We sell toys under our own brand and have them made under contract.
We want a handheld grabber toy: a toy hand on a handle, whose fingers close when a child squeezes a trigger.

1. We need 200,000 a year. The maker is a toy moulder with a hand-assembly line, which has no gluing, welding or painting.
2. Children of five and up work it with one hand. There must be at least 50 mm of clear width for three or four fingers. From the heel of the hand to the fingers is at most 55 mm when released, and the fingers travel at most 18 mm.
3. The empty hand closes with 35 N or less and opens by itself on release.
4. It picks up a soft object of 50 g, about 50 mm across.
5. It extends the child's reach: the middle of the toy palm is at least 160 mm from the middle of the grip.
6. Released, it fits in 370 x 95 x 70 mm. It weighs no more than 120 g.
7. It withstands a child's hardest squeeze, 67 N, both empty and with one finger blocked.
8. A sideways push of 10 N on a fingertip or the thumb leaves no damage.
9. It lasts 10,000 squeezes in dry indoor use.
10. It uses no batteries and must pass ASTM F963. A child can't reach spring ends or screw points.
11. It reads at once as a hand with four fingers and a thumb, in at least three bright colours, without paint or stickers. No fastener shows from the palm side.

The designer's answer:

**What one squeeze has to do**

The child's hand is the only motor, so I start with its budget: at most 18 mm of travel, 35 N to close the empty hand, and 67 N that must not break it. The 67 N sets the strength of everything between the trigger and a fingertip, because one blocked finger may take all of it.

A trigger hinged at one end of its window is the simplest to guide. At 18 mm under the far finger, though, its middle moves only 9 mm, which is too little to curl a jointed finger. I let the whole trigger slide straight toward a grip bar instead, in a D-shaped handle. The pull then runs in line with the wrist and needs no crank.

The window is 61 mm wide. The 3.6 mm stem crosses it and leaves about 57 mm for fingers, or 51 mm low down, between the trigger's raised ends. These are only 2.1 mm thick on top: 1 mm more on the inner side of each would leave 49 mm, 1 mm too little. Two scallops put the fingers 47 mm from the bar's outer edge.

A hollow apron hangs below the trigger and runs down into a slot in the grip bar. Without it, the gap between the two would close from 15.5 to 0.5 mm and could pinch a finger.

**Curling four fingers with one pull**

Each finger has three hinges. From rest to the pinch they bend by 56, 44 and 41 degrees, 141 in all. Cords would be the obvious tendons, but a cord can't push, so each finger would need a return spring of its own. A flat polypropylene (PP) strap pulls the finger shut and, pushed back by a single spring, opens it again.

The strap starts 3.2 mm in front of the hinges and cuts the corners as the finger bends. It takes 13 mm for 2.46 radians, a mean lever of 5.3 mm. Two more millimetres take up play and load the pinch, so the trigger travels 15 mm before its tabs meet the ends of their slots. From there the stops, not the straps, take the rest of a hard squeeze on the empty hand.

All four straps hang on one slider. Balancing bars would let the fingers adapt to an uneven object. With one finger stopped and its neighbour 13 mm further on, 20 mm away, such a bar tilts by 33 degrees, and four fingers need three bars. I accept a common slider, and only the give of the plastic evens out the fingers.

The thumb is fixed. It stands nearly at right angles to the straps, so driving it would mean turning a fifth pull through that angle.

**Hinges that survive a sideways push**

Film hinges would let me mould a finger in one piece. A 10 N push on the longest fingertip, 90 mm above the knuckle, gives 900 N mm. A film 15 mm wide and 0.3 mm thick has a section modulus of 11 mm³, so it would see 80 MPa, and PP yields near 30.

I use snapped pivots. A cross bar carries two 3.15 mm stubs, which spring into 3.4 mm holes in the neighbour's ears. The same moment over 13 mm between the ears is 69 N on each stub, about 14 MPa of bearing pressure.

The segments are 15 mm wide at a 20 mm pitch. The ring and index fingers are identical, three middle segments are alike, and all four tips are the same, so six moulded shapes make twelve segments.

**The force path at 67 N**

I take the full squeeze in one strap and ignore friction. The strap is 6 x 0.8 mm: 67 / 4.8 = 14 MPa. Its eye, 7.5 mm wide and 1.2 thick round a 3.2 mm hole, sees 13 MPa. Its weakest spot is the 2.6 mm toggle at the fingertip: 33.5 N on each end, 1.33 mm out from the strip, gives 26 MPa. The fingertip's hooks should open at about 77 N, an estimate still to be tested.

The little finger pulls 32 mm off the stem's axis. The slider's 24 mm runners then press on the palm's guide ribs with 67 x 32 / 24 = 89 N, so those ribs have braces.

A squeeze in one scallop acts 14.2 mm off the stem, a moment of 951 N mm. Shoes 36 mm long inside the handle bring that down to about 26 N at their ends. I estimate peaks of 26 to 29 MPa in the stem and tabs. That leaves PP almost nothing, so the trigger is ABS, which yields near 42 MPa. The other mouldings are PP, which suits snaps and straps that bend.

The apron's slot takes most of the grip bar's upper wall. Half the squeeze in the middle of each shell's 73 mm span gives 33.5 x 73 / 4 = 611 N mm. I put the section modulus left in each at 160 mm³, so it sees about 4 MPa.

The return spring has 14 coils of 0.6 mm wire, 7 mm outside, at 0.35 N/mm. Compressed by 8 mm when fitted, it gives 2.8 N at rest, and 8 N after the full 15 mm.

For the payload, 0.5 N at 90 mm shared by three fingers asks 15 N mm of each knuckle. I expect about 30.

**Colours, shells and tools**

One pair of shells from grip to knuckles would save at least two mouldings, but it would come out in one colour. I make a red handle and a blue hand, each of two shells, joined by a black tube. The trigger is green.

The tube is pressed into cradles and pinned by two screw bosses at each end. Its closed upper end seats the spring.

At 200,000 a year everything except spring and screws is injection moulded: 25 mouldings of 18 shapes. The shells have 1.2 mm walls and 1 degree of draft, and part on the toy's middle plane. The segments are channels open at the back, so two mould halves form them, with a slide for the pivot holes. The tube needs a slide for its bore, and the trigger one for its apron.

Thirteen thread-forming screws, 2.6 x 8, are the only bought fasteners. Twelve go in from behind, with their heads in wells, and the thumb's goes in from inside the palm. There are no cables.

**Putting it together by hand**

The thumb is screwed to the palm shell first. Tube and spring slide over the trigger's stem. The slider goes down over the stem's flat head and locks with a quarter turn, so the loaded spring can't escape while the unit is handled. That unit drops into the palm shell.

Each finger is snapped together round its strap and then onto the knuckle bar. The group is laid in with the strap eyes over the slider's pegs. The back shell closes the hand, and the two handle shells close round trigger and tube. Taking out six screws opens either half again.

**Check against the brief**

- Assembly: met. Everything is moulded or bought except the spring, which is coiled to order, and hand work joins it all without glue or welding.
- Volume: not shown yet. 200,000 toys take 5 million mouldings a year; mould cavities and assembly time must still be worked out with the moulder.
- Child's hand: met. Reach is 47 mm of the 55 allowed, and travel 15 mm of 18. Clear width is 57 mm above the trigger, and between its raised ends 54.7 - 3.6 = 51 mm, where 50 are needed.
- Closing force: about 27 N by estimate, to be tested, as is opening.
- 50 g object: to be tested, above all with uneven shapes, because the fingers share one slider.
- Reach: met. From the grip bar's middle to the palm's it is 195.5 - 10.5 = 185 mm, and from midway between heel and fingers still 172 mm, against 160.
- Size: met, about 328 x 86 x 60 mm released, within 370 x 95 x 70.
- Mass: met by estimate. The pieces add up to about 101 g of at most 120; to be weighed.
- 67 N squeeze: the worked stresses are below yield, but the one in the guide ribs under their 89 N has yet to be calculated before release; hooks, toggles, tabs, stem and grip bar are to be tested.
- 10 N sideways: to be tested. As thick as the knuckle bar itself, 3.2 mm, a finger's neck would see 18 MPa in plain bending, but by my estimate 33 MPa in its fillet, just over yield. So the necks are 4 mm thick, the extra being toward the back: 33 x 3.2 / 4 = 26 MPa. The thumb on its single screw is to be tested too.
- 10,000 squeezes: to be tested. The straps' bends are the likely limit.
- No batteries: met. Spring and screw points are enclosed.
- ASTM F963: to be tested. The apron closes off the gap between trigger and grip bar over the whole stroke: released, it still reaches 2 mm into the bar, and the slits beside it are about 3 mm wide, too narrow for a finger.
- Appearance: met. Red, blue and green are in the resin, and no screw shows from the palm side.

The wrist is a weak spot: with the hand held, I expect about 27 N sideways on the handle to start yielding its mouth. The brief gives no load for this, so it stays open until the buyer names one; if that is higher, the walls round the mouth must be thicker. The toy also only just balances when stood on its grip.

design.py (build123d, millimetres) builds the pieces and their assembly, and ends with product, the parts list, where each made piece names the folder of its shop programs. Its other words: bodies: what moves as one, the first standing still; joins: how the copies of a body hold; joints: a tree, each at 0 in the pose drawn; stops: copies that meet at the end of a range; loops: pins that close a linkage; couples: gears, screws, belts and cables; springs: their two ends; cables: drawn only; order: each copy with the way it comes from, and how far; show: about six seconds of the product at work; stands: false if it is held, hung or bolted down; bends: pressed aside as the other moves; limbs: a latch, tab or flap that bends as part of its piece; carries: the load of its use; yearly: how many are made in a year; spec: the ratings, loads, sizes and flows of such a product; turn: leaves its place by turning; tools: tool points with their payload. Part 1 of 2:

FILE: design.py
"""A toy hand whose four fingers a trigger curls toward a fixed thumb.

z runs from the grip to the fingertips, x toward the thumb, and the palm looks to -y. The shells part at y = 0.
"""

import functools
import math

from build123d import *


# All shells
FRONT, REAR = -1, 1
WALL, DRAFT, EDGE = 1.2, 1, 2.5  # wall, draft in degrees, radius of the outer edges
LIP, LIP_HIGH, LIP_PLAY = 0.5, 1, 0.1  # locating lip of the front shells
RIB, PLAY = 1, 0.25  # inner ribs; running play a side
LEAD = 0.3  # lead-in chamfers
BEYOND = 25  # further from the parting than any shell reaches

# Thread-forming pan-head screws 2.6 x 8, driven from behind
SCREW_D, SCREW_LONG, HEAD_D, HEAD_HIGH = 2.6, 8, 4.9, 2.16
PILOT_D, CLEAR_D, BOSS_D, WELL_D, COLUMN_D = 2.1, 2.9, 5.5, 5.5, 7.3

# Handle
HANDLE_WIDE, HANDLE_DEEP, HEEL_R = 85, 18, 8
SHOULDER_Z, SHOULDER_SLOPE, SHOULDER_R = 79, 24, 3
WINDOW_WIDE, WINDOW_Z, WINDOW_SHOULDER_Z, WINDOW_TOP, WINDOW_R = 61, 21, 69, 78, 4  # the corners clear the trigger's for the whole stroke
GUIDE_WIDE, GUIDE_DEEP, GUIDE_Z = 18, 12, 76  # boss where the stem enters
COLLAR_WIDE, COLLAR_DEEP, COLLAR_TOP = 30.6, 22, 130.5
RAMP_Z, RAMP_DROP = (79.5, 92), 2.3  # the collar's face runs out into the frame's
CUFF_R = 0.8  # ends of collar and wrist
BAND_Z, BAND_WIDE, BAND_PROUD = (95, 109, 124), 4.5, 0.5
DOT_Z, DOT_PITCH, DOTS, DOT_R, DOT_PROUD = 116.5, 6.7, 4, 2, 0.7
FRAME_SCREWS = [(-33, 10.5), (33, 10.5), (-34.5, 74), (34.5, 74)]

# Trigger and stem
STROKE, OVERTRAVEL = 13, 2  # the index finger meets the thumb; the rest of the way to the stop takes up 1.2 of play and stretches the drive into a pinch of 2 N
TRAVEL = STROKE + OVERTRAVEL
TRIGGER_WIDE, TRIGGER_DEEP, TRIGGER_Z, TRIGGER_R = 59, 10, 36.5, 2
HORN_Z, CUSP_Z, HORN_R, TRIGGER_EDGE = 57.5, 54.5, 1, 0.8
SCALLOP_X, SCALLOP_Z, SCALLOP_R = 14.2, 60.9, 13.6  # they leave 51 mm for the fingers between the horns
TAB_Z, TAB_HIGH, TAB_THICK, TRIGGER_END = 47, 5, 5, 3  # the tab's thickness, and that of the wall at its root
SHOE_LONG, SHOE_END, SHOE_THICK = 36, 2, 2.4  # a shoe on each tab runs along the handle's outer wall, so that a pull in one scallop can't cock the trigger
SHOE_X = (WINDOW_WIDE / 2 + WALL + PLAY, HANDLE_WIDE / 2 - WALL - PLAY)
APRON_WIDE, APRON_DEEP, APRON_Z, APRON_PLAY = 55.6, 8.8, WINDOW_Z - 2, 0.6  # it passes between the lower frame screws and keeps fingers out from under the trigger
STEM_D, STEM_PLAY = 3.6, 0.8  # the shoes guide the trigger, and the stem runs free in the handle
FLARE_D, FLARE_Z, FLARE_R = 6.6, (52.3, 59), 16  # the cusp runs out into the stem
BLADE_D, NECK_D, STEM_HEAD_HIGH = 5.4, 3, 3.5  # the flat length that guides the spring, its neck and its head
PERCH_WIDE, PERCH_THICK, PERCH_HIGH, PERCH_GAP = 7, 1.5, 3, 0.3  # carries the wrist tube, and so keeps the spring loaded, until the shells do

# Wrist tube, pressed into two cradles and pinned by two bosses at each end; its closed end seats the spring
TUBE_WIDE, TUBE_DEEP, TUBE_WALL, TUBE_R, TUBE_END = 27.2, 16.8, 1, 2, 1.2  # the wall at its open end
TUBE_PINCH, CRADLE_Z = 0.05, 111  # each cradle is so much a side smaller than the tube; the lowest is a rib, the others are walls
TUBE_Z, TUBE_LONG, TUBE_HOLE_D, TUBE_HOLE_X = 109.5, 50.5, 7.5, 7.3
COLLAR_SCREWS = [(s * TUBE_HOLE_X, 123.5) for s in (-1, 1)]  # the screws stand near the mouths, where a knock pries the shells apart
WRIST_SCREWS = [(s * TUBE_HOLE_X, 139) for s in (-1, 1)]

# Hand
WRIST_WIDE, WRIST_DEEP, WRIST_Z = 30.6, 20, 132
PALM_Z, PALM_TOP = 157.5, 233.5
PALM_OUTLINE = [(-42.5, PALM_TOP, 3), (-42.5, 194.5, 25), (-23, PALM_Z, 8), (23, PALM_Z, 8), (45, 198, 28), (39, 221, 20), (39, PALM_TOP, 3)]  # x, z, radius
PALM_DEEP, BACK_DEEP = 11, 13  # from the parting
CROWN_X, CROWN_Z, CROWN_HALF, CROWN_SIDE, CROWN_HEEL = -2, 222, 33, 1.2, 2  # the back falls away to its sides and heel
HEEL_SCREWS = [(-18.5, 168), (18.5, 168)]
TENDON_WIDE, TENDON_TOP, TENDON_LONG, TENDON_PROUD = 7.5, 216, (26, 36, 36, 30), 0.4  # raised strips on the back of the hand, little finger to index
RIVET_Z, RIVET_PITCH, RIVET_D = 228, 3.5, 2  # three mock rivets on the back, behind each knuckle

# Thumb, on the ball of the hand
THUMB_X, THUMB_Z, THUMB_SEAT, THUMB_LEAN = 25, 203.5, 15.5, 9  # the seat's middle
THUMB_ROWS = [(0, -21, 21, 12), (4, -20.2, 20.9, 11.8), (8, -17.8, 20.7, 11.5), (12, -13.9, 20.5, 11.1), (16, -9.2, 20.3, 10.6), (20, -4.5, 20.1, 10), (24, -0.6, 19.8, 9.3)]  # height, lower and upper edge, half width
THUMB_WALL, THUMB_TIP, THUMB_SCREW_AT, THUMB_PILOT = 1.2, 9.5, -4, 17
THUMB_PAD_D, THUMB_PAD = 18, 2.2  # the palm is thicker round the thumb's screw
THUMB_FULL = 0.7  # how much squarer than an ellipse a long section is
RIM, RIM_HIGH, SEAT_SUNK, SEAT_PLAY = 1.2, 1.1, 0.2, 0.15
BALL_SPREAD, BALL_HEEL = 0.9, 0.6  # the ball fades into the palm over this share of the seat's radius, and that much more at the heel

# Fingers: each segment has its root axis along its own x and runs along its own z
FINGER_WIDE, FINGER_PITCH, FINGER_X = 15, 20, -2
KNUCKLE_Z = 237.5
FINGERS = {"little": (23, 26), "ring": (31, 30), "middle": (36, 30), "index": (31, 30)}  # first and middle segment, axis to axis
JOINTS = ("knuckle", "second joint", "tip joint")
REST = (4, 16, 14)  # bend of each joint from straight, where it stands against its opening stop
PINCH, SHUT = (60, 60, 55), (62, 72, 58)  # the same with the index finger on the thumb, and at the closing stops
FINGER_BACK, FINGER_FRONT, FINGER_WALL, FINGER_EDGE = 3.5, 7.5, 1.2, 1.2  # behind and before the axes
EAR_THICK, EAR_R = 1.8, 3  # beyond the palm-side wall, the side walls are thicker and end in ears round the pivots
FIRST_PLATE, MIDDLE_PLATE, TIP_PLATE = (5.3, 6.6), (9, 7.2), 8  # the palm-side wall begins and ends so far from the axes
MIDDLE_HEEL, TIP_HEEL = 5.4, 3.8  # where the side walls begin
BRIDGE_GAP = 0.4  # a bridge across the back ends so far below the palm-side wall
TIP_LONG, TIP_PAD_END, TIP_NOSE_Y, TIP_NOSE_R, TIP_EDGE = 29.5, 25, 1.8, 3.5, 3
SHUT_OFF = 3  # degrees, at the ends of the palm-side wall
PAST = 7  # further behind or beyond an axis than any side wall reaches

# Snapped pivots: the ears spring apart over the two stubs of a cross bar, which then lie in their holes; such toys also come with film hinges
STUB_D, STUB_GRIP, HOLE_D = 3.15, 1.6, 3.4  # the stubs reach so far into the holes
STUB_RAMP, EAR_RAMP, RAMP_ANGLE = 0.7, 1, 35  # the lead-in is shared by stub and ear, and leaves each stub a square shoulder all round
BARREL_D, BARREL_PLAY, NECK_WIDE, NECK_FRONT, NECK_BACK, NECK_R = 3.8, 0.15, 8.6, 1.6, 2.2, 1.2
BARREL_WIDE = FINGER_WIDE - 2 * (EAR_THICK + BARREL_PLAY)

# Opening stops; they bear 7 N on a fingertip
LEDGE_DROP, LEDGE_BACK, LEDGE_HIGH, LEDGE_LONG = 3, 6.2, 1.5, 8  # outer joints: a ledge behind each ear, below the axis, on which a wing of the cross bar lands
WING_TOP = -STUB_D / 2 - 0.1
HORN_SEAT, HORN_THICK, HORN_BACK, HORN_FRONT = (5.7, 9.3), 3.5, 6.5, 1.7  # knuckles: a horn of the knuckle bar, whose head backs the first segment's side walls and centres them

# Straps: 13 mm of pull bends a finger by 140 degrees; with spring and friction, the empty hand closes at 27 N
STRAP_WIDE, STRAP_THICK, STRAP_OFFSET, STRAP_BEND_R = 6, 0.8, 3.2, 40
EYE_D, EYE_WIDE, EYE_THICK, EYE_Z, PEG_D = 3.2, 7.5, 1.2, 226.5, 3  # the lower end: a thickened eye, on a peg of the slider
TOGGLE_D, TOGGLE_WIDE, TOGGLE_AT = 2.6, 10.8, (-3.7, 3.2)  # the upper end: a toggle, in two hooks of the fingertip; y and z from the tip joint
HOOK_WALL, HOOK_PLAY, HOOK_MOUTH = 2.2, 0.1, 2.2  # the toggle snaps in between the hooks and a brow above them
YOKE_THICK, YOKE_CREST, YOKE_GUSSET = 2.6, 0.5, 1.2  # a rib across each end of the palm-side wall carries the strap and stiffens the ears; its gussets end so far behind the axes
FIRST_BED, MIDDLE_BED = -STRAP_OFFSET - STRAP_THICK / 2, -4.5  # the yokes' crests
SLOT_WIDE, SLOT_FRONT, SLOT_SLOPE = 12, 5.3, 30  # the edge of the palm that each strap bends over

# Knuckle bar, on two bosses of the palm and in line with the knuckles
BAR_Z, BAR_TOP, BAR_THICK, BAR_PLAY, BAR_HOLE_D = 217.5, 231.8, 3.2, 0.1, 8  # a pull on a finger draws it against the hand's top wall
ROOT_WIDE, ROOT_THICK, ROOT_R, ROOT_Z = 10, 4, 1.8, 228.8  # of each finger's neck; from this height up, the bar is as thick as the necks
KEEPER_WIDE, KEEPER_Z = 4.5, EYE_Z - TRAVEL - PEG_D / 2  # a tongue behind each peg's way keeps the eye on it
BAR_BACK = BAR_THICK / 2
ROOT_BACK = ROOT_THICK - BAR_BACK
BAR_SCREWS = [(FINGER_X + s * FINGER_PITCH, 222.5) for s in (-1, 1)]

# Return spring: 0.35 N/mm, 2.8 N at rest and 8 N closed
SPRING_WIRE, SPRING_D, SPRING_COILS, SPRING_FREE, SPRING_FITTED = 0.6, 7, 14, 40, 32
SPRING_Z = TUBE_Z + TUBE_LONG

# Slider: pushed down on the spring, over the stem's head, and locked by a quarter turn
FLANGE_Z, FLANGE_THICK, NOTCH_WIDE = SPRING_Z + SPRING_FITTED, 3, 3.3
SLIDER_THICK, SLIDER_SHOULDER_Z, SLIDER_TOP, ARM_WIDE = 1.8, 213, 218, 8
SLIDER_HOLES, SLIDER_HOLE_D = [(-16, 210), (15, 210), (0, 209)], 8
RAIL_X, RAIL_THICK, RAIL_Y, RAIL_TOP = 7.5, 1.2, 4.5, KEEPER_Z - 1
RUNNER, RUNNER_PLAY = 1.5, 0.15  # two runners keep the slider square when one finger pulls alone
WAY_Z, BRACES, BRACE_LONG = FLANGE_Z - TRAVEL - 1, 6, 3  # ribs of the shells that guide the slider
SLIDER_FACE = -STRAP_OFFSET - EYE_THICK / 2  # that the eyes lie on
SLIDER_Y = SLIDER_FACE - SLIDER_THICK

FINGER_XS = [FINGER_X + (k - 1.5) * FINGER_PITCH for k in range(len(FINGERS))]
THUMB_PLANE = Plane((THUMB_X, -THUMB_SEAT, THUMB_Z), x_dir=(1, 0, 0), z_dir=Vector(0, -1, 0).rotate(Axis.X, -THUMB_LEAN))
LOW = (Align.CENTER, Align.MIN)
STANDING = (Align.CENTER, Align.CENTER, Align.MIN)


def tan(degrees):
    return math.tan(math.radians(degrees))


def rounded_polygon(corners):
    """A sketch through corners (x, y, radius)."""
    with BuildSketch() as plan:
        Polygon(*[c[:2] for c in corners], align=None)
        for x, y, radius in corners:
            if radius:
                fillet(plan.vertices().sort_by_distance((x, y, 0))[0], radius)
    return plan.sketch


def mirrored(corners):
    """The corners of a right half, followed by those of the left one."""
    return corners + [(-x, *rest) for x, *rest in reversed(corners)]


def panel(wide, z0, z1, x=0):
    """A rectangle from z0 to z1, as seen from the palm side."""
    with BuildSketch() as plan:
        with Locations((x, z0)):
            Rectangle(wide, z1 - z0, align=LOW)
    return plan.sketch


def inset_by(sketch, inset):
    with BuildSketch() as plan:
        add(sketch)
        if inset:
            offset(amount=-inset)
    return plan.sketch


def slab(plan, side, deep, edge=0, y=0, angle=DRAFT):
    """The plan, drawn from y toward that side with draft, its far edge rounded."""
    with BuildPart() as body:
        with BuildSketch(Plane.XZ.offset(-y)):
            add(plan)
        extrude(amount=deep, dir=(0, side, 0))
        ends = body.faces().filter_by(Plane.XZ)
        draft([f for f in body.faces() if f not in ends], Plane((0, y, 0), z_dir=(0, side, 0)), angle)
        if edge:
            fillet(body.edges().group_by(Axis.Y)[0 if side < 0 else -1], edge)
    return body.part


def post(diameter, places, side, y=0, deep=BEYOND, angle=DRAFT):
    """Round posts at places (x, z) that have this diameter at y and widen toward that side."""
    with BuildPart() as posts:
        with Locations(*[Plane((x, y, z), z_dir=(0, side, 0)) for x, z in places]):
            if angle:
                Cone(diameter / 2, diameter / 2 + deep * tan(angle), deep, align=STANDING)
            else:
                Cylinder(diameter / 2, deep, align=STANDING)
    return posts.part


def bosses(places, y=0):
    """Screw bosses of a front shell, from y to its floor."""
    with BuildPart() as posts:
        add(post(BOSS_D, places, FRONT, y))
        chamfer(posts.edges().group_by(Axis.Y)[-1], LEAD)
    return posts.part


def rib(plan, side, y=0):
    """A rib that has this plan at y and thickens toward the floor of that side."""
    return slab(plan, side, BEYOND, y=y, angle=-DRAFT / 2)


def gussets(places, y=0, span=TUBE_HOLE_D - 0.1):
    """Four fins round each front boss, which centre or carry what sits on it."""
    return [rib(panel(wide, z - high / 2, z + high / 2, x), FRONT, y) for x, z in places for wide, high in ((span, RIB), (RIB, span))]


def pilots(places, floor, y=0):
    """Pilot holes with a lead-in, cored from y down to the floor."""
    with BuildPart() as holes:
        add(post(PILOT_D, places, FRONT, y, floor + y, -DRAFT / 2))
        add(post(SCREW_D, places, FRONT, y, 2 * LEAD, -30))
    return holes.part


def wells(places, y=0):
    """The well for each screw's head, and the hole through its floor."""
    with BuildPart() as holes:
        add(post(WELL_D, places, REAR, y + WALL))
        add(post(CLEAR_D, places, REAR, y, WALL, 0))
    return holes.part


def seam(plan_at, side):
    """The lip of a front shell, or the rebate for it in a rear one."""
    play = LIP_PLAY if side == REAR else 0
    with BuildPart() as strip:
        with BuildSketch(Plane.XZ):
            add(plan_at(WALL - LIP - play))
            add(plan_at(WALL + play), mode=Mode.SUBTRACT)
        extrude(amount=-LIP_HIGH - play)
    return strip.part


def rod(diameter, z0, z1):
    with BuildPart() as body:
        with Locations((0, 0, z0)):
            Cylinder(diameter / 2, z1 - z0, align=STANDING)
    return body.part


def tube_section(inset=0):
    """The corners of the wrist tube's right half; its sides have the shells' draft."""
    wide, deep = TUBE_WIDE / 2 - inset, TUBE_DEEP / 2 - inset
    return [(wide - deep * tan(DRAFT), -deep, TUBE_R - inset), (wide, 0, 0), (wide - deep * tan(DRAFT), deep, TUBE_R - inset)]


def tube_mouth(z0, z1):
    """The opening in a wall or rib that cradles the wrist tube."""
    return along(tube_section(TUBE_PINCH), z0, z1)


# ---------------------------------------------------------------- handle


def frame_plan(inset):
    half, window = HANDLE_WIDE / 2, WINDOW_WIDE / 2
    neck = COLLAR_WIDE / 2 - 2 * EDGE
    ridge = window - (WINDOW_TOP - WINDOW_SHOULDER_Z) / tan(SHOULDER_SLOPE)
    outer = [(half, 0, HEEL_R), (half, SHOULDER_Z, SHOULDER_R), (neck, SHOULDER_Z + (half - neck) * tan(SHOULDER_SLOPE), SHOULDER_R)]
    inner = [(window, WINDOW_Z, WINDOW_R), (window, WINDOW_SHOULDER_Z, WINDOW_R), (ridge, WINDOW_TOP, WINDOW_R)]
    with BuildSketch() as plan:
        add(inset_by(rounded_polygon(mirrored(outer)), inset))
        add(inset_by(rounded_polygon(mirrored(inner)), -inset), mode=Mode.SUBTRACT)
    return plan.sketch


def collar_plan(inset):
    return panel(COLLAR_WIDE - 2 * inset, RAMP_Z[0] + inset, COLLAR_TOP - inset)


def handle_plan(inset):
    with BuildSketch() as plan:
        add([frame_plan(inset), collar_plan(inset)])
    return plan.sketch


def collar_body(side, inset):
    deep = COLLAR_DEEP / 2 - inset
    with BuildPart() as collar:
        add(slab(collar_plan(inset), side, deep))
        ramp = Vector(0, side * RAMP_DROP, RAMP_Z[1] - RAMP_Z[0])
        split(bisect_by=Plane((0, side * deep, RAMP_Z[1]), z_dir=ramp.cross(Vector(side, 0, 0))), keep=Keep.BOTTOM)
        fillet(collar.edges().filter_by(lambda e: abs(e.center().X) > 1 and abs(e.center().Y) > deep - EDGE), EDGE - inset)
        if not inset:
            fillet(collar.faces().sort_by(Axis.Z)[-1].edges().filter_by(lambda e: abs(e.center().Y) > 1), CUFF_R)
    return collar.part


@functools.cache
def handle_body(side, inset=0):
    """One half of the handle as a solid, inset from its outer faces."""
    with BuildPart() as body:
        add(slab(frame_plan(inset), side, HANDLE_DEEP / 2 - inset, EDGE - inset))
        add(collar_body(side, inset))
    return body.part


def band(side, z):
    with BuildPart() as ring:
        add(slab(panel(COLLAR_WIDE + 2 * BAND_PROUD, z - BAND_WIDE / 2, z + BAND_WIDE / 2), side, COLLAR_DEEP / 2 + BAND_PROUD))
        fillet(ring.edges().filter_by(Axis.Z).filter_by(lambda e: abs(e.center().Y) > 1), EDGE + BAND_PROUD)
        fillet(ring.edges().filter_by(lambda e: abs(e.center().Y) > 1 and abs(e.center().Z - z) > 1), BAND_PROUD - 0.1)
    return ring.part


@functools.cache
def handle_openings():
    """Slots for the trigger's tabs, whose ends are its stops; the holes for apron, stem and wrist tube."""
    with BuildPart() as openings:
        with Locations(*[(s * (WINDOW_WIDE + WALL) / 2, 0, TAB_Z - TAB_HIGH / 2 - TRAVEL) for s in (-1, 1)]):
            Box(2 * WALL, TAB_THICK + 2 * PLAY, TAB_HIGH + TRAVEL, align=STANDING)
        with Locations((0, 0, WINDOW_Z)):
            Box(APRON_WIDE + 2 * APRON_PLAY, APRON_DEEP + 2 * APRON_PLAY, 4 * WALL)
        add(rod(STEM_D + 2 * STEM_PLAY, GUIDE_Z - 1, RAMP_Z[0] + 2 * WALL))
        add([tube_mouth(TUBE_Z, CRADLE_Z + 2 * RIB), tube_mouth(COLLAR_TOP - WALL - 0.5, COLLAR_TOP + 1)])
    return openings.part


def handle_shell(side, inside):
    """What both handle shells share; inside are the bosses that stand in the room."""
    cradle = rib(panel(COLLAR_WIDE, CRADLE_Z, CRADLE_Z + RIB), side, side * 2 * LIP_HIGH)
    guide = rounded_polygon(mirrored([(GUIDE_WIDE / 2, GUIDE_Z, WALL), (GUIDE_WIDE / 2, WINDOW_TOP + WALL / 2, 0)]))
    with BuildPart() as room:
        add(handle_body(side, WALL))
        add([cradle, *inside], mode=Mode.SUBTRACT)
    with BuildPart() as shell:
        add(handle_body(side))
        add([band(side, z) for z in BAND_Z])
        add(slab(guide, side, GUIDE_DEEP / 2, 1))
        add(room.part, mode=Mode.SUBTRACT)
        add(seam(handle_plan, side), mode=Mode.ADD if side == FRONT else Mode.SUBTRACT)
        add(handle_openings(), mode=Mode.SUBTRACT)
    return shell.part


def make_front_handle_shell():
    with BuildPart() as dots:
        with Locations(Plane((0, -COLLAR_DEEP / 2 - DOT_PROUD + DOT_R, DOT_Z))):
            with GridLocations(DOT_PITCH, 0, DOTS, 1):
                Sphere(DOT_R)
        split(bisect_by=Plane.XZ.offset(COLLAR_DEEP / 2 - WALL / 4))
    with BuildPart() as shell:
        add(handle_shell(FRONT, [bosses(FRAME_SCREWS + COLLAR_SCREWS), *gussets(COLLAR_SCREWS)]))
        add(dots.part)
        add([pilots(FRAME_SCREWS, HANDLE_DEEP / 2 - WALL), pilots(COLLAR_SCREWS, COLLAR_DEEP / 2 - WALL)], mode=Mode.SUBTRACT)
    return shell.part


def make_rear_handle_shell():
    with BuildPart() as shell:
        add(handle_shell(REAR, [post(COLUMN_D, FRAME_SCREWS + COLLAR_SCREWS, REAR)]))
        add(wells(FRAME_SCREWS + COLLAR_SCREWS), mode=Mode.SUBTRACT)
    return shell.part


def trigger_pockets():
    # The bar is cored out from behind, on both sides of a middle rib
    with BuildSketch() as plan:
        add(panel(TRIGGER_WIDE - 2 * TRIGGER_END, TRIGGER_Z + WALL, TAB_Z + TAB_HIGH / 2))
        with Locations((-SCALLOP_X, SCALLOP_Z), (SCALLOP_X, SCALLOP_Z)):
            Circle(SCALLOP_R + WALL, mode=Mode.SUBTRACT)
        add(panel(STEM_D, TRIGGER_Z, CUSP_Z), mode=Mode.SUBTRACT)
        fillet(plan.vertices(), 0.4)
    return [slab(face, FRONT, TRIGGER_DEEP - WALL, y=TRIGGER_DEEP / 2) for face in plan.faces()]


def shoes():
    """The trigger's two tabs, and the shoes that they carry inside the handle."""
    inner, outer = SHOE_X
    upper = [(inner, TAB_Z + TAB_HIGH, 1), (outer - SHOE_END, TAB_Z + SHOE_LONG / 2, 0.8), (outer, TAB_Z + SHOE_LONG / 2, 0.8)]
    tab = [(TRIGGER_WIDE / 2 - TRIGGER_END / 2, TAB_THICK / 2), (inner + 1, TAB_THICK / 2), (outer - SHOE_END, SHOE_THICK / 2)]
    with BuildPart() as body:
        with BuildSketch(Plane.XZ):
            add(rounded_polygon(upper + [(x, 2 * TAB_Z - z, r) for x, z, r in reversed(upper)]))
        extrude(amount=SHOE_THICK / 2, both=True)
        with BuildSketch(Plane.XY.offset(TAB_Z)):
            Polygon(*tab, *[(x, -y) for x, y in reversed(tab)], align=None)
        extrude(amount=TAB_HIGH / 2, both=True)
        mirror(about=Plane.YZ)
    return body.part


def apron():
    """A hollow skirt below the trigger, open at its lower end, that runs down into the grip bar."""
    with BuildPart() as skirt:
        add([slab(panel(APRON_WIDE, APRON_Z, TRIGGER_Z + WALL / 2), side, APRON_DEEP / 2) for side in (FRONT, REAR)])
        with BuildSketch(Plane.XY.offset(APRON_Z - 1)):
            Rectangle(APRON_WIDE - 2 * WALL, APRON_DEEP - 2 * WALL)
        extrude(amount=TRIGGER_Z - APRON_Z + 2, taper=DRAFT / 2, mode=Mode.SUBTRACT)
    return skirt.part


def blade(diameter, thick, z0, z1):
    """A length of rod with two flats."""
    with BuildPart() as body:
        with BuildSketch(Plane.XY.offset(z0)):
            Circle(diameter / 2)
            Rectangle(2 * diameter, thick, mode=Mode.INTERSECT)
        extrude(amount=z1 - z0)
    return body.part


def make_trigger():
    with BuildSketch() as plan:
        add(panel(TRIGGER_WIDE, TRIGGER_Z, HORN_Z))
        add(panel(SCALLOP_X, CUSP_Z, HORN_Z), mode=Mode.SUBTRACT)
        with Locations((-SCALLOP_X, SCALLOP_Z), (SCALLOP_X, SCALLOP_Z)):
            Circle(SCALLOP_R, mode=Mode.SUBTRACT)
        fillet(plan.vertices().filter_by_position(Axis.Y, CUSP_Z - 1, HORN_Z + 1), HORN_R)
        fillet(plan.vertices().group_by(Axis.Y)[0], TRIGGER_R)
    neck_z, head_z, perch_z = FLANGE_Z - PLAY, FLANGE_Z + FLANGE_THICK, SPRING_Z - TUBE_END - PERCH_GAP
    with BuildPart() as trigger:
        add([slab(plan.sketch, FRONT, TRIGGER_DEEP / 2, TRIGGER_EDGE), slab(plan.sketch, REAR, TRIGGER_DEEP / 2, WALL / 3)])
        add([shoes(), apron()])
        with BuildSketch(Plane.XZ):
            with BuildLine():
                flare = RadiusArc((FLARE_D / 2, FLARE_Z[0]), (STEM_D / 2, FLARE_Z[1]), FLARE_R)
                Polyline(flare @ 1, (STEM_D / 2, perch_z), (0, perch_z), (0, FLARE_Z[0]), flare @ 0)
            make_face()
        revolve(axis=Axis.Z)
        add([blade(BLADE_D, STEM_D, perch_z - PERCH_HIGH, neck_z), rod(NECK_D, neck_z, head_z), blade(BLADE_D, NECK_D, head_z, head_z + STEM_HEAD_HIGH)])
        chamfer(trigger.edges().group_by(Axis.Z)[-1], 2 * LEAD)
        with Locations((0, 0, perch_z - PERCH_HIGH)):
            Box(PERCH_THICK, PERCH_WIDE, PERCH_HIGH, align=STANDING)
        add(trigger_pockets(), mode=Mode.SUBTRACT)
    return trigger.part


def tube_bore(past=0):
    """The tube's bore, which narrows toward the closed end, and the keyed hole there for the stem; the bore runs so far past the open end."""
    with BuildPart() as bore:
        for z in (-past, TUBE_LONG - TUBE_END):
            with BuildSketch(Plane.XY.offset(z)):
                add(rounded_polygon(mirrored(tube_section(TUBE_WALL + z * tan(DRAFT / 2)))))
        loft(ruled=True)
        add(blade(BLADE_D + 2 * PLAY, STEM_D + 2 * PLAY, TUBE_LONG - 2 * TUBE_END, TUBE_LONG + 1))
    return bore.part


def make_wrist_tube():
    with BuildPart() as tube:
        add(along(tube_section(), 0, TUBE_LONG))
        chamfer(tube.edges().group_by(Axis.Z)[-1], LEAD)
        lean = TUBE_DEEP * tan(DRAFT / 2)
        add(across([(0, 0), (TUBE_DEEP, lean), (TUBE_DEEP, TUBE_LONG - lean), (0, TUBE_LONG), (-TUBE_DEEP, TUBE_LONG - lean), (-TUBE_DEEP, lean)], 2 * TUBE_WIDE), mode=Mode.INTERSECT)
        add(tube_bore(), mode=Mode.SUBTRACT)
        with Locations(*[Plane.XZ.shift_origin((x, 0, z - TUBE_Z)) for x, z in COLLAR_SCREWS + WRIST_SCREWS]):
            Cylinder(TUBE_HOLE_D / 2, 2 * TUBE_DEEP, mode=Mode.SUBTRACT)
    return tube.part


# ---------------------------------------------------------------- hand


def hand_depth(side, x, z):
    """How far the hand's face lies from the parting: a crowned back; a flat palm that swells to the thumb's seat."""
    if side == REAR:
        return BACK_DEEP - CROWN_SIDE * ((x - CROWN_X) / CROWN_HALF) ** 4 - CROWN_HEEL * ((z - CROWN_Z) / (CROWN_Z - PALM_Z)) ** 2
    _, _, seat_long, seat_wide = THUMB_ROWS[0]
    out = math.hypot((x - THUMB_X) / (seat_wide + RIM), (z - THUMB_Z) / (seat_long + RIM)) - 1
    t = min(max(1 - out / (BALL_SPREAD + BALL_HEEL * (THUMB_Z - z) / (THUMB_Z - PALM_Z)), 0), 1)
    return PALM_DEEP + (THUMB_SEAT + SEAT_SUNK - PALM_DEEP - (z - THUMB_Z) * tan(THUMB_LEAN)) * t**3 * (10 - 15 * t + 6 * t * t)


def relief(side, inset):
    """A block whose face is the hand's, lofted through sections across it."""
    xs, zs = range(-48, 49, 4), range(int(PALM_Z) - 2, int(PALM_TOP) + 6, 4)
    with BuildPart() as block:
        for z in zs:
            crest = [(x, side * (hand_depth(side, x, z) - inset)) for x in xs]
            with BuildSketch(Plane.XY.offset(z)):
                with BuildLine():
                    add(Edge.make_spline([Vector(p) for p in crest], parameters=list(xs)))
                    Polyline(crest[-1], (xs[-1], -side), (xs[0], -side), crest[0])
                make_face()
        loft()
    return block.part


def palm_plan(inset):
    return inset_by(rounded_polygon(PALM_OUTLINE), inset)


def wrist_plan(inset):
    """Outside, the wrist runs into the palm; inside, it ends at the wall that is the wrist tube's upper cradle."""
    return panel(WRIST_WIDE - 2 * inset, WRIST_Z + inset, PALM_Z if inset >= WALL else PALM_Z + 2 * EDGE)


def hand_plan(inset):
    with BuildSketch() as plan:
        add([palm_plan(inset), panel(WRIST_WIDE - 2 * inset, WRIST_Z + inset, PALM_Z + 2 * EDGE)])
    return plan.sketch


@functools.cache
def hand_body(side, inset=0):
    """One half of the hand as a solid, inset from its outer faces."""
    with BuildPart() as wrist:
        add(slab(wrist_plan(inset), side, WRIST_DEEP / 2 - inset))
        fillet(wrist.edges().filter_by(Axis.Z).filter_by(lambda e: abs(e.center().Y) > 1), EDGE - inset)
        if not inset:
            fillet(wrist.faces().sort_by(Axis.Z)[0].edges().filter_by(lambda e: abs(e.center().Y) > 1), CUFF_R)
    with BuildPart() as body:
        add(slab(palm_plan(inset), side, BEYOND))
        add(relief(side, inset), mode=Mode.INTERSECT)
        fillet(body.faces().sort_by(Axis.Y)[0 if side == FRONT else -1].edges(), EDGE - inset)
        add(wrist.part)
    return body.part


@functools.cache
def hand_openings(side):
    """Four slots for the straps and for the knuckle bar's necks and horns; the cradles for the wrist tube."""
    deep = 2 * SLOT_FRONT if side == FRONT else ROOT_BACK + BAR_PLAY
    with BuildPart() as openings:
        for x in FINGER_XS:
            slot = panel(SLOT_WIDE, PALM_TOP - 2 * WALL, PALM_TOP + 1, x)
            add([slab(slot, side, deep), slab(slot, -side, 2 * LIP_HIGH)])
            if side == REAR:
                add(slab(panel(HORN_THICK + 2 * PLAY, PALM_TOP - 2 * WALL, PALM_TOP + 1, x), side, HORN_BACK))
        split(bisect_by=Plane((0, -SLOT_FRONT, PALM_TOP), z_dir=Vector(0, 1, 0).rotate(Axis.X, SLOT_SLOPE)))
        add([tube_mouth(WRIST_Z - 1, WRIST_Z + WALL + 0.5), tube_mouth(PALM_Z - 1, SPRING_Z)])
    return openings.part


def hand_shell(side, inside):
    """What both hand shells share; inside are the bosses that stand in the room."""
    top, end = (SLIDER_Y - PLAY, SLIDER_TOP) if side == FRONT else (RAIL_Y + PLAY, RAIL_TOP)
    ways = [rib(panel(RIB, WAY_Z, end, s * RAIL_X), side, top) for s in (-1, 1)]  # the slider runs between these
    with BuildPart() as room:
        add(hand_body(side, WALL))
        add([*ways, *inside], mode=Mode.SUBTRACT)
    with BuildPart() as shell:
        add(hand_body(side))
        add(room.part, mode=Mode.SUBTRACT)
        add(seam(hand_plan, side), mode=Mode.ADD if side == FRONT else Mode.SUBTRACT)
        add(hand_openings(side), mode=Mode.SUBTRACT)
    return shell.part


def thumb_screw_plane():
    """The face inside the palm that the thumb's screw bears on; its z points into the thumb."""
    return Plane(THUMB_PLANE.from_local_coords((0, THUMB_SCREW_AT, -THUMB_PAD)), x_dir=THUMB_PLANE.x_dir, z_dir=THUMB_PLANE.z_dir)


def thumb_screw_hole():
    at = thumb_screw_plane().origin
    return post(CLEAR_D + 0.3, [(at.X, at.Z + THUMB_PAD * tan(THUMB_LEAN) / 2)], FRONT, at.Y + WALL, 4 * WALL, 0)


def oval(low, top, half):
    """A section of the thumb: round at the tip."""
    long = (top - low) / 2
    power = 2 + THUMB_FULL * (long / half - 1)
    turns = [math.radians(angle) for angle in range(0, 360, 15)]
    radii = [(abs(math.cos(t)) ** power + abs(math.sin(t)) ** power) ** (-1 / power) for t in turns]
    with BuildSketch() as section:
        with BuildLine():
            add(Edge.make_spline([Vector(half * r * math.sin(t), low + long - long * r * math.cos(t)) for t, r in zip(turns, radii)], periodic=True, parameters=list(range(len(turns) + 1))))
        make_face()
    return section.sketch


def seat(grow):
    _, low, top, half = THUMB_ROWS[0]
    return oval(low - grow, top + grow, half + grow)


def way_braces():
    # They take the slider's side thrust when an outer finger meets something first
    pitch = (SLIDER_TOP - WAY_Z - 2 * RIB) / (BRACES - 1)
    heights = [WAY_Z + RIB / 2 + k * pitch for k in range(BRACES)]
    return [rib(panel(BRACE_LONG, z, z + RIB, s * (RAIL_X + BRACE_LONG / 2)), FRONT, SLIDER_Y - 2 * PLAY) for z in heights for s in (-1, 1)]


def make_palm_shell():
    bar_bosses = [bosses(BAR_SCREWS, BAR_BACK), *gussets(BAR_SCREWS, -BAR_BACK, COLUMN_D)]  # the knuckle bar lies on the fins of two tall bosses
    with BuildPart() as boss_tops:
        add(bar_bosses)
        split(bisect_by=Plane.XZ, keep=Keep.BOTTOM)
    with BuildPart() as rim:
        with BuildSketch(THUMB_PLANE.offset(-WALL / 2)):
            add(seat(RIM))
        extrude(amount=WALL / 2 + RIM_HIGH)
        fillet(rim.faces().sort_by(Axis(THUMB_PLANE.origin, THUMB_PLANE.z_dir))[-1].edges(), RIM / 2)
    with BuildPart() as shell:
        add(hand_shell(FRONT, [bosses(HEEL_SCREWS + WRIST_SCREWS), *gussets(WRIST_SCREWS), *bar_bosses, *way_braces()]))
        add([boss_tops.part, rim.part])
        with BuildSketch(THUMB_PLANE):
            add(seat(SEAT_PLAY))
        extrude(amount=2 * RIM_HIGH, mode=Mode.SUBTRACT)
        with Locations(thumb_screw_plane()):
            Cone(THUMB_PAD_D / 2, THUMB_PAD_D / 2 + WALL, THUMB_PAD - WALL / 2, align=STANDING)
        add(thumb_screw_hole(), mode=Mode.SUBTRACT)
        add([pilots([(x, z)], hand_depth(FRONT, x, z - PILOT_D) - WALL) for x, z in HEEL_SCREWS], mode=Mode.SUBTRACT)
        add([pilots(WRIST_SCREWS, WRIST_DEEP / 2 - WALL), pilots(BAR_SCREWS, PALM_DEEP - WALL, BAR_BACK)], mode=Mode.SUBTRACT)
    return shell.part


def back_wells():
    return [wells(HEEL_SCREWS + WRIST_SCREWS), wells(BAR_SCREWS, BAR_BACK)]


def back_trim():
    """The raised strips and mock rivets on the back of the hand."""
    half, sunk = TENDON_WIDE / 2, WALL / 3
    with BuildPart() as trim:
        for x, long in zip(FINGER_XS, TENDON_LONG):
            ends = [(half, TENDON_TOP - long + half, 1), (half, TENDON_TOP - half, 1)]
            strip = rounded_polygon([(0, TENDON_TOP - long, 1), *ends, (0, TENDON_TOP, 1), *mirrored(ends)[2:]])
            with Locations((x, 0, 0)):
                add(slab(strip, REAR, BACK_DEEP + 1))
            add(post(RIVET_D, [(x + k * RIVET_PITCH, RIVET_Z) for k in (-1, 0, 1)], REAR, 0, BACK_DEEP + 1, 0))
        add(relief(REAR, -TENDON_PROUD), mode=Mode.INTERSECT)
        add(relief(REAR, sunk), mode=Mode.SUBTRACT)
    return trim.part


def make_back_shell():
    with BuildPart() as shell:
        add(hand_shell(REAR, [post(COLUMN_D, HEEL_SCREWS + WRIST_SCREWS, REAR), post(COLUMN_D, BAR_SCREWS, REAR, BAR_BACK)]))
        add(back_trim())
        add(back_wells(), mode=Mode.SUBTRACT)
    return shell.part


def thumb_body(inset=0):
    """The thumb as a solid along its own z, inset from its outer face."""
    rows = []
    for before, (high, low, top, half), after in zip([THUMB_ROWS[0], *THUMB_ROWS], THUMB_ROWS, [*THUMB_ROWS[1:], THUMB_ROWS[-1]]):
        slant = math.hypot(1, (after[1] - before[1]) / (after[0] - before[0]))
        rows.append((high, low + inset * slant, top - inset, half - inset))
    high, low, top, half = rows[-1]
    for angle in (25, 45, 62, 75, 85):
        share, middle = math.cos(math.radians(angle)), (low + top) / 2 + (top - low) / 20 * angle / 90
        rows.append((high + (THUMB_TIP - inset) * math.sin(math.radians(angle)), middle - (top - low) / 2 * share, middle + (top - low) / 2 * share, half * share))
    with BuildPart() as body:
        for high, low, top, half in rows:
            with BuildSketch(Plane.XY.offset(high)):
                add(oval(low, top, half))
        loft()
    return body.part


def make_thumb():
    with BuildPart() as room:
        add(thumb_body(THUMB_WALL))
        with Locations((0, THUMB_SCREW_AT)):  # screw boss
            Cone(BOSS_D / 2, BOSS_D / 2 + BEYOND * tan(DRAFT), BEYOND, align=STANDING, mode=Mode.SUBTRACT)
    with BuildPart() as thumb:
        add(thumb_body())
        add(room.part, mode=Mode.SUBTRACT)
        with Locations((0, THUMB_SCREW_AT)):
            Cone(PILOT_D / 2, PILOT_D / 2 - THUMB_PILOT * tan(DRAFT / 2), THUMB_PILOT, align=STANDING, mode=Mode.SUBTRACT)
            Cone(SCREW_D / 2, PILOT_D / 2 - 0.1, 2 * LEAD, align=STANDING, mode=Mode.SUBTRACT)
    return thumb.part


# ---------------------------------------------------------------- fingers


def across(corners, wide):
    """A side profile through corners (y, z), drawn out across x."""
    with BuildPart() as body:
        with BuildSketch(Plane.YZ):
            Polygon(*corners, align=None)
        extrude(amount=wide / 2, both=True)
    return body.part


def along(half, z0, z1):
    """A cross-section, given by the corners (x, y, radius) of its right half, drawn out from z0 to z1."""
    with BuildPart() as body:
        with BuildSketch(Plane.XY.offset(z0)):
            add(rounded_polygon(mirrored(half)))
        extrude(amount=z1 - z0, dir=(0, 0, 1))
    return body.part


def drafted(corners, wide):
    """A side profile drawn out across x, so wide at the parting and with draft to both sides of it."""
    heights, narrow = [z for _, z in corners], wide / 2 - 2 * PAST * tan(DRAFT)
    with BuildPart() as body:
        add(across(corners, 2 * wide))
        add(along([(narrow, -2 * PAST, 0), (wide / 2, 0, 0), (narrow, 2 * PAST, 0)], min(heights) - 1, max(heights) + 1), mode=Mode.INTERSECT)
    return body.part


def turned(point, degrees):
    """A point (y, z) of a side view, turned about the origin the way a finger bends."""
    return tuple(Vector(0, *point).rotate(Axis.X, degrees))[1:]


def barrel():
    """A pivot's cross bar along x. The front of each stub has a short ramp at its end; the rest is square and carries the load."""
    end = FINGER_WIDE / 2 - EAR_THICK + STUB_GRIP
    with BuildPart() as bar:
        Cylinder(STUB_D / 2, 2 * end, rotation=(0, 90, 0))
        with BuildSketch():
            Polygon(*mirrored([(end - 2 * STUB_RAMP, -STUB_D / 2 - STUB_RAMP / tan(RAMP_ANGLE)), (end, STUB_RAMP / tan(RAMP_ANGLE) - STUB_D / 2), (end, STUB_D)]), align=None)
        extrude(amount=STUB_D, both=True, mode=Mode.INTERSECT)
        Cylinder(BARREL_D / 2, BARREL_WIDE, rotation=(0, 90, 0))
    return bar.part


def pivot_holes(heights):
    """The holes through both side walls, on the axes at these heights."""
    with BuildPart() as holes:
        with Locations(*[(0, 0, z) for z in heights]):
            Cylinder(HOLE_D / 2, 2 * FINGER_WIDE, rotation=(0, 90, 0))
    return holes.part


def ear_ramps(heights):
    """The lead-in for the stubs, inside the back edge of each ear."""
    inner, run = FINGER_WIDE / 2 - EAR_THICK, EAR_RAMP / tan(RAMP_ANGLE)
    with BuildPart() as ramps:
        with BuildSketch(*[Plane.XY.offset(z) for z in heights]):
            Polygon(*mirrored([(inner - EAR_RAMP, FINGER_BACK - 2 * run), (inner + 2 * EAR_RAMP, FINGER_BACK + run)]), align=None)
        extrude(amount=HOLE_D / 2, both=True)
    return ramps.part


def finger_section(long):
    half = FINGER_WIDE / 2
    return along([(half - FINGER_FRONT * tan(DRAFT), -FINGER_FRONT, FINGER_EDGE), (half, 0, 0), (half - PAST * tan(DRAFT), PAST, 0)], -PAST, long + PAST)


def plate_span(z0, z1, wide):
    """All that lies behind the palm-side wall from z0 to z1; it widens toward the back."""
    lean = (FINGER_FRONT + PAST) * tan(SHUT_OFF)
    return across([(-FINGER_FRONT, z0), (PAST, z0 - lean), (PAST, z1 + lean), (-FINGER_FRONT, z1)], wide)


def channel(z0, z1):
    """The hollow behind the palm-side wall, open at the back."""
    half, floor = FINGER_WIDE / 2 - FINGER_WALL, FINGER_WALL - FINGER_FRONT
    with BuildPart() as room:
        add(along([(half + floor * tan(DRAFT), floor, 0.4), (half + PAST * tan(DRAFT), PAST, 0)], z0 - PAST, z1 + PAST))
        add(plate_span(z0, z1, FINGER_WIDE), mode=Mode.INTERSECT)
    return room.part


def windows(z0, z1, wall=EAR_THICK):
    """The openings between the side walls beyond both ends of the palm-side wall."""
    half, front = FINGER_WIDE / 2 - wall, FINGER_FRONT + 1
    with BuildPart() as room:
        add(along([(half + front * tan(DRAFT), -front, 0), (half, 0, 0), (half + PAST * tan(DRAFT), PAST, 0)], -2 * PAST, z1 + 4 * PAST))
        add(plate_span(z0, z1, FINGER_WIDE), mode=Mode.SUBTRACT)
    return room.part


def hollow(z0, z1, bed):
    # The room behind a palm-side wall from z0 to z1. A yoke across each end stiffens the ears; the strap bends over its round crest, between two gussets
    inner, radius = FINGER_WIDE / 2 - EAR_THICK, YOKE_THICK / 2 - 0.1
    throat = [(STRAP_WIDE / 2 + PLAY, bed - YOKE_CREST, 0), (inner, YOKE_GUSSET, 0), (inner + PAST * tan(DRAFT), PAST, 0)]
    with BuildPart() as room:
        add(along(throat, z0 - 1, z1 + 1))
        with Locations((0, bed - radius, z0 + radius), (0, bed - radius, z1 - radius)):
            Cylinder(radius, FINGER_WIDE, rotation=(0, 90, 0), mode=Mode.SUBTRACT)
        add([channel(z0 + YOKE_THICK, z1 - YOKE_THICK), windows(z0, z1)])
    return room.part


def wing_corners(bend):
    """The wing of a cross bar whose joint rests at this bend: the front and back corner of its sole, which lies on the ledges, then those of its top."""
    sole = [turned((y, -LEDGE_DROP), -bend) for y in (FINGER_BACK + PLAY, LEDGE_BACK)]
    return [*sole, *[(y + (WING_TOP - z) * tan(bend), WING_TOP) for y, z in reversed(sole)]]


def wing(bend):
    """The opening stop of an outer joint."""
    front, back, top, _ = corners = wing_corners(bend)
    with BuildPart() as stop:
        add(across(corners, FINGER_WIDE - 2 * LEDGE_BACK * tan(DRAFT)))
        add(drafted([(-0.8, -STUB_D / 2), front, back, top, (NECK_BACK, STUB_D / 2), (0, STUB_D / 2)], BARREL_WIDE))
    return stop.part


def tongue(heel, end, neck_wide, bend):
    """A segment's cross bar with its wing, its neck, and the bridge from heel to end that ties it to both side walls."""
    half, flare = neck_wide / 2, NECK_R if neck_wide == NECK_WIDE else 0
    with BuildPart() as root:
        add([barrel(), wing(bend)])
        with BuildSketch(Plane.XZ.offset(NECK_FRONT)):
            add(rounded_polygon(mirrored([(half, 0, 0), (half, heel + 0.2, flare), (half + flare + 0.1, heel + 0.2, 0), (half + flare + 0.1, end - 0.5, 0)])))
        extrude(amount=-NECK_FRONT - NECK_BACK)
        add(across([(-NECK_FRONT, heel + 0.9), (0, heel), (FINGER_BACK, heel + 0.1), (FINGER_BACK, end - 0.3), (0, end), (-NECK_FRONT, end - 0.1)], FINGER_WIDE - FINGER_WALL))
    return root.part


def closing_stop(heel, plate, bend):
    """The slope of the side walls' upper end, from the palm side inward: the next segment's side walls, which run from its heel to its plate, meet it at this bend."""
    (y0, z0), (y1, z1) = turned((0, heel), bend), turned((-FINGER_FRONT, plate), bend)
    return [(-FINGER_FRONT, z0 + (z1 - z0) * (-FINGER_FRONT - y0) / (y1 - y0)), (y0, z0)]


def cheeks(foot, head, long):
    """A segment before it is hollowed. foot: its lower end, from the back to the palm side; head: its closing stop, from the upper axis. Ear and ledge follow."""
    ledge = [(FINGER_BACK, 0), (FINGER_BACK, -LEDGE_DROP), (LEDGE_BACK, -LEDGE_DROP), (LEDGE_BACK, -LEDGE_DROP - LEDGE_HIGH), (FINGER_BACK, -LEDGE_DROP - LEDGE_LONG)]
    with BuildPart() as body:
        with BuildSketch(Plane.YZ):
            Polygon(*foot, *[(y, long + z) for y, z in (*head, (-EAR_R / 2, head[-1][1]), *ledge)], align=None)
            with Locations(*[((FINGER_BACK - EAR_R) / 2, z) for z in ((long,) if foot[0][1] else (0, long))]):
                SlotOverall(FINGER_BACK + EAR_R, 2 * EAR_R)
        extrude(amount=FINGER_WIDE, both=True)
        add(finger_section(long), mode=Mode.INTERSECT)
    return body.part


def first_plate(long):
    return FIRST_PLATE[0], long - FIRST_PLATE[1]


def middle_plate(long):
    return MIDDLE_PLATE[0], long - MIDDLE_PLATE[1]


def make_first_segment(long=FINGERS["ring"][0]):
    """An open channel, which is laid over its strap from the palm side."""
    plate = first_plate(long)
    with BuildPart() as segment:
        add(cheeks([(FINGER_BACK, 0), (-EAR_R, 0), (-FINGER_FRONT, plate[0])], closing_stop(MIDDLE_HEEL, MIDDLE_PLATE[0], SHUT[1]), long))
        add([hollow(*plate, FIRST_BED), pivot_holes((0, long)), ear_ramps((0, long))], mode=Mode.SUBTRACT)
    return segment.part


def make_short_first_segment():
    return make_first_segment(FINGERS["little"][0])


def make_long_first_segment():
    return make_first_segment(FINGERS["middle"][0])


def make_middle_segment(long=FINGERS["ring"][1]):
    plate = middle_plate(long)
    with BuildPart() as segment:
        add(cheeks([(FINGER_BACK, MIDDLE_HEEL + 0.1), (0, MIDDLE_HEEL), (-FINGER_FRONT, plate[0])], closing_stop(TIP_HEEL, TIP_PLATE, SHUT[2]), long))
        add([hollow(*plate, MIDDLE_BED), pivot_holes([long]), ear_ramps([long])], mode=Mode.SUBTRACT)
        add(tongue(MIDDLE_HEEL, plate[0] - BRIDGE_GAP, NECK_WIDE, REST[1]))
    return segment.part


def make_short_middle_segment():
    return make_middle_segment(FINGERS["little"][1])


def tip_body(inset=0):
    """The fingertip's cap, with a slanted nose; inset, it is the hollow inside."""
    side_view = [(PAST, -2 * PAST, 0), (PAST, TIP_LONG + 0.2, 0), (-TIP_NOSE_Y, TIP_LONG, TIP_NOSE_R), (-FINGER_FRONT, TIP_PAD_END, TIP_NOSE_R), (-FINGER_FRONT, -2 * PAST, 0)]
    with BuildPart() as cap:
        add(slab(panel(FINGER_WIDE - 2 * inset, -PAST, 2 * TIP_LONG), FRONT, FINGER_FRONT + 1))
        with BuildSketch(Plane.YZ):
            add(inset_by(rounded_polygon(side_view), inset))
        extrude(amount=FINGER_WIDE, both=True, mode=Mode.INTERSECT)
        fillet(cap.edges().filter_by(lambda e: abs(e.center().X) > 1 and e.center().Y < -0.1 and e.center().Z > 0), TIP_EDGE - inset)
        extrude(cap.faces().sort_by(Axis.Y)[-1], FINGER_BACK + 0.3 + inset, taper=-DRAFT if inset else DRAFT)
        if not inset:
            fillet(cap.edges().group_by(Axis.Y)[-1].filter_by_position(Axis.Z, 0, 2 * TIP_LONG), 0.5)
    return cap.part


def tip_room():
    with BuildPart() as room:
        add(tip_body(FINGER_WALL))
        add(plate_span(TIP_PLATE, 2 * TIP_LONG, FINGER_WIDE), mode=Mode.INTERSECT)
    return room.part


def hook_seats():
    """The toggle's seat in each hook, and the room between it and the back."""
    seat, inner = TOGGLE_D / 2 + HOOK_PLAY, STRAP_WIDE / 2 + PLAY
    with BuildPart() as room:
        with BuildSketch(Plane.YZ.offset(inner)):
            with Locations(TOGGLE_AT):
                Circle(seat)
                Polygon((0, -seat), (PAST, -seat - PAST * tan(DRAFT)), (PAST, seat), (0, seat), align=None)
        extrude(amount=BARREL_WIDE / 2 - inner)
        mirror(about=Plane.YZ)
    return room.part


def hooks():
    # Two hooks on the tip's cross bar, one each side of the strap, and a brow on its neck; the toggle lies between them
    (y, z), seat = TOGGLE_AT, TOGGLE_D / 2 + HOOK_PLAY
    inner, brow, lean = STRAP_WIDE / 2 + PLAY, y - seat + math.sqrt(HOOK_MOUTH**2 - seat**2), PAST * tan(DRAFT)
    top = TIP_PLATE - BRIDGE_GAP - 0.1
    with BuildPart() as crank:
        with BuildSketch(Plane.YZ):
            with Locations((y, z)):
                Circle(seat + HOOK_WALL)
            Polygon((y - 1, z - seat - HOOK_WALL + 0.2), (-0.8, -STUB_D / 2), (0, 0), (0, z - seat), (y, z), align=None)
            with Locations((y, z)):
                Rectangle(2 * PAST, PAST, align=LOW, mode=Mode.SUBTRACT)
        extrude(amount=BARREL_WIDE / 2)
        with BuildSketch():
            Polygon((inner, 0), (inner + lean, -PAST), (BARREL_WIDE / 2 - lean, -PAST), (BARREL_WIDE / 2, 0), align=None)
        extrude(amount=PAST, both=True, mode=Mode.INTERSECT)
        mirror(about=Plane.YZ)
        add(hook_seats(), mode=Mode.SUBTRACT)
        add(drafted([(0, z - seat), (y + seat, z - seat / 2), (y + seat, z + seat), (brow, z + seat), (brow, z + seat + 0.6), (-NECK_FRONT, top), (0, top)], 2 * inner))
    return crank.part


def make_fingertip():
    with BuildPart() as tip:
        add(tip_body())
        add(across([(PAST, TIP_HEEL + 0.6), (0, TIP_HEEL), (-FINGER_FRONT, TIP_PLATE), (-FINGER_FRONT - 1, TIP_PLATE), (-FINGER_FRONT - 1, -2 * PAST), (PAST, -2 * PAST)], 2 * FINGER_WIDE), mode=Mode.SUBTRACT)
        add([tip_room(), windows(TIP_PLATE, 2 * TIP_LONG, FINGER_WALL)], mode=Mode.SUBTRACT)
        add([tongue(TOGGLE_AT[1] + TOGGLE_D / 2 + HOOK_PLAY, TIP_PLATE - BRIDGE_GAP, STRAP_WIDE + 2 * PLAY, REST[2]), hooks()])
    return tip.part

def horn():
    """The opening stop of a knuckle, about its axis: a fin behind the neck, and a head that the first segment's side walls rest against."""
    seat = [turned((FINGER_BACK, z), REST[0]) for z in HORN_SEAT]
    back = [(HORN_BACK - 0.5, seat[1][1] - 0.1), (HORN_BACK, seat[0][1] + 0.1)]
    foot = BAR_Z - KNUCKLE_Z + 2
    with BuildPart() as stop:
        add(across([*seat, *back], FINGER_WIDE))
        with BuildSketch(Plane.XY.offset(seat[0][1])):
            Polygon(*mirrored([(BARREL_WIDE / 2 - 2 * LEAD, HORN_FRONT), (BARREL_WIDE / 2, HORN_FRONT + 2 * LEAD), (BARREL_WIDE / 2, FINGER_BACK)]), align=None)
        extrude(amount=seat[1][1] - seat[0][1], dir=(0, 0, 1))
        add(drafted([(0, foot), (BAR_BACK, foot), (HORN_BACK, BAR_TOP - KNUCKLE_Z - 1), back[1], (HORN_FRONT, seat[0][1] + 0.1), (-1, BARREL_D / 4)], HORN_THICK))
    return stop.part


def make_knuckle_bar():
    left, right = FINGER_XS[0], FINGER_XS[-1]
    with BuildSketch() as plan:  # all but the keepers and the cross bars
        ends = [(FINGER_WIDE / 2, BAR_TOP), (FINGER_WIDE / 2, BAR_TOP - BAR_THICK), (KEEPER_WIDE / 2, BAR_Z)]
        Polygon(*[(left - x, z) for x, z in ends], *[(right + x, z) for x, z in reversed(ends)], align=None)
        add([panel(ROOT_WIDE, BAR_TOP, KNUCKLE_Z, x) for x in FINGER_XS])
        fillet(plan.vertices().filter_by(lambda v: abs(v.Y - BAR_TOP) < 0.01 and left - SLOT_WIDE / 2 < v.X < right + SLOT_WIDE / 2), ROOT_R)
        with Locations(*BAR_SCREWS):
            Circle(BOSS_D / 2 + BAR_PLAY, mode=Mode.SUBTRACT)
        with Locations((FINGER_X, (BAR_Z + BAR_TOP) / 2)):
            Circle(BAR_HOLE_D / 2, mode=Mode.SUBTRACT)
    with BuildPart() as bar:
        with BuildSketch(Plane.XZ):
            add(plan.sketch)
        extrude(amount=BAR_BACK, both=True)
        with BuildSketch(Plane.XZ.offset(-BAR_BACK)):  # the necks, and the bar's upper edge that they stand on, are thicker toward the back
            add(plan.sketch)
            add(panel(2 * HANDLE_WIDE, ROOT_Z, KNUCKLE_Z + 1), mode=Mode.INTERSECT)
        extrude(amount=BAR_BACK - ROOT_BACK)
        with BuildSketch(Plane.XZ):
            add([panel(KEEPER_WIDE, KEEPER_Z, BAR_Z, x) for x in FINGER_XS])
        extrude(amount=BAR_BACK)
        with Locations(*[(x, 0, KNUCKLE_Z) for x in FINGER_XS]):
            add([barrel(), horn()])
    return bar.part


def segment_places(finger):
    """Where the three segments of a finger stand at rest."""
    place, places = Location((FINGER_XS[list(FINGERS).index(finger)], 0, KNUCKLE_Z)), []
    for bend, long in zip(REST, (0, *FINGERS[finger])):
        place = place * Location((0, 0, long), (bend, 0, 0))
        places.append(place)
    return places


def strap_line(finger):
    """A strap's middle line (y, z) as its finger's first segment sees it: eye, two bends, toggle."""
    places = segment_places(finger)
    points = [Location((places[0].position.X, -STRAP_OFFSET, EYE_Z))]
    points += [place * Location((0, -STRAP_OFFSET, STRAP_OFFSET * tan(bend / 2))) for place, bend in zip(places[:2], REST)]
    points.append(places[2] * Location((0, *TOGGLE_AT)))
    return [Vector(tuple((places[0].inverse() * p).position)[1:]) for p in points]


def make_strap(finger="ring"):
    """Moulded to the finger's rest curl, so that it also springs the finger open."""
    line = strap_line(finger)
    way = (line[0] - line[1]).normalized()
    eye = Plane((0, line[0].X, line[0].Y), x_dir=(0, way.X, way.Y), z_dir=Vector(1, 0, 0).cross(Vector(0, way.X, way.Y)))
    with BuildPart() as strap:
        with BuildSketch(Plane.YZ):
            with BuildLine():
                FilletPolyline(*line, radius=STRAP_BEND_R)
            trace(line_width=STRAP_THICK)
        extrude(amount=STRAP_WIDE / 2, both=True)
        with Locations(eye):
            Cylinder(EYE_WIDE / 2, EYE_THICK)
            Cylinder(EYE_D / 2, 2 * EYE_THICK, mode=Mode.SUBTRACT)
        with Locations((0, line[-1].X, line[-1].Y)):
            Cylinder(TOGGLE_D / 2, TOGGLE_WIDE, rotation=(0, 90, 0))
    return strap.part


def make_short_strap():
    return make_strap("little")


def make_long_strap():
    return make_strap("middle")


def notch():
    """The slot in the slider's flange that passes the stem's head; it is open toward the palm."""
    return slab(panel(NOTCH_WIDE, FLANGE_Z - 1, FLANGE_Z + FLANGE_THICK + 0.1), FRONT, BEYOND, y=BLADE_D / 2 + PLAY, angle=-DRAFT / 2)


def make_slider():
    left, right, foot = FINGER_XS[0] - ARM_WIDE / 2, FINGER_XS[-1] + ARM_WIDE / 2, RAIL_X + RAIL_THICK / 2
    with BuildSketch() as walls:
        add(panel(2 * foot, FLANGE_Z, RAIL_TOP))
        add(panel(2 * (foot - RAIL_THICK), FLANGE_Z + FLANGE_THICK, SLIDER_TOP), mode=Mode.SUBTRACT)
    with BuildPart() as pegs:
        add(post(PEG_D, [(x, EYE_Z) for x in FINGER_XS], REAR, SLIDER_FACE, -BAR_BACK - PLAY - SLIDER_FACE, 0))
        chamfer(pegs.edges().group_by(Axis.Y)[-1], 2 * LEAD)
    with BuildPart() as slider:
        with BuildSketch(Plane.XZ.offset(-SLIDER_Y)) as plate:
            Polygon((foot + 1, FLANGE_Z - FLANGE_THICK), (right, SLIDER_SHOULDER_Z), (right, SLIDER_TOP), (left, SLIDER_TOP), (left, SLIDER_SHOULDER_Z), (-foot - 1, FLANGE_Z - FLANGE_THICK), align=None)
            with Locations(*[(x, (SLIDER_TOP + EYE_Z) / 2) for x in FINGER_XS]):
                SlotCenterToCenter(EYE_Z - SLIDER_TOP, ARM_WIDE, rotation=90)
            with Locations(*SLIDER_HOLES):
                Circle(SLIDER_HOLE_D / 2, mode=Mode.SUBTRACT)
            fillet(plate.vertices().filter_by(lambda v: abs(v.Y - SLIDER_SHOULDER_Z) < 0.01), 3)
        extrude(amount=-SLIDER_THICK)
        add([slab(walls.sketch, REAR, RAIL_Y - SLIDER_FACE, y=SLIDER_FACE, angle=DRAFT / 2), pegs.part])
        add(notch(), mode=Mode.SUBTRACT)
        for s in (-1, 1):
            with Locations((s * (RAIL_X - (RIB + RUNNER) / 2 - RUNNER_PLAY), SLIDER_Y, FLANGE_Z + 1)):
                Box(RUNNER, RUNNER, SLIDER_TOP - FLANGE_Z - 2, align=(Align.CENTER, Align.MAX, Align.MIN))
    return slider.part


# ---------------------------------------------------------------- spring and standard parts


def make_spring():
    with BuildPart() as spring:
        Cylinder(SPRING_D / 2, SPRING_FITTED, align=STANDING)
        Cylinder(SPRING_D / 2 - SPRING_WIRE, SPRING_FITTED, align=STANDING, mode=Mode.SUBTRACT)
    return spring.part
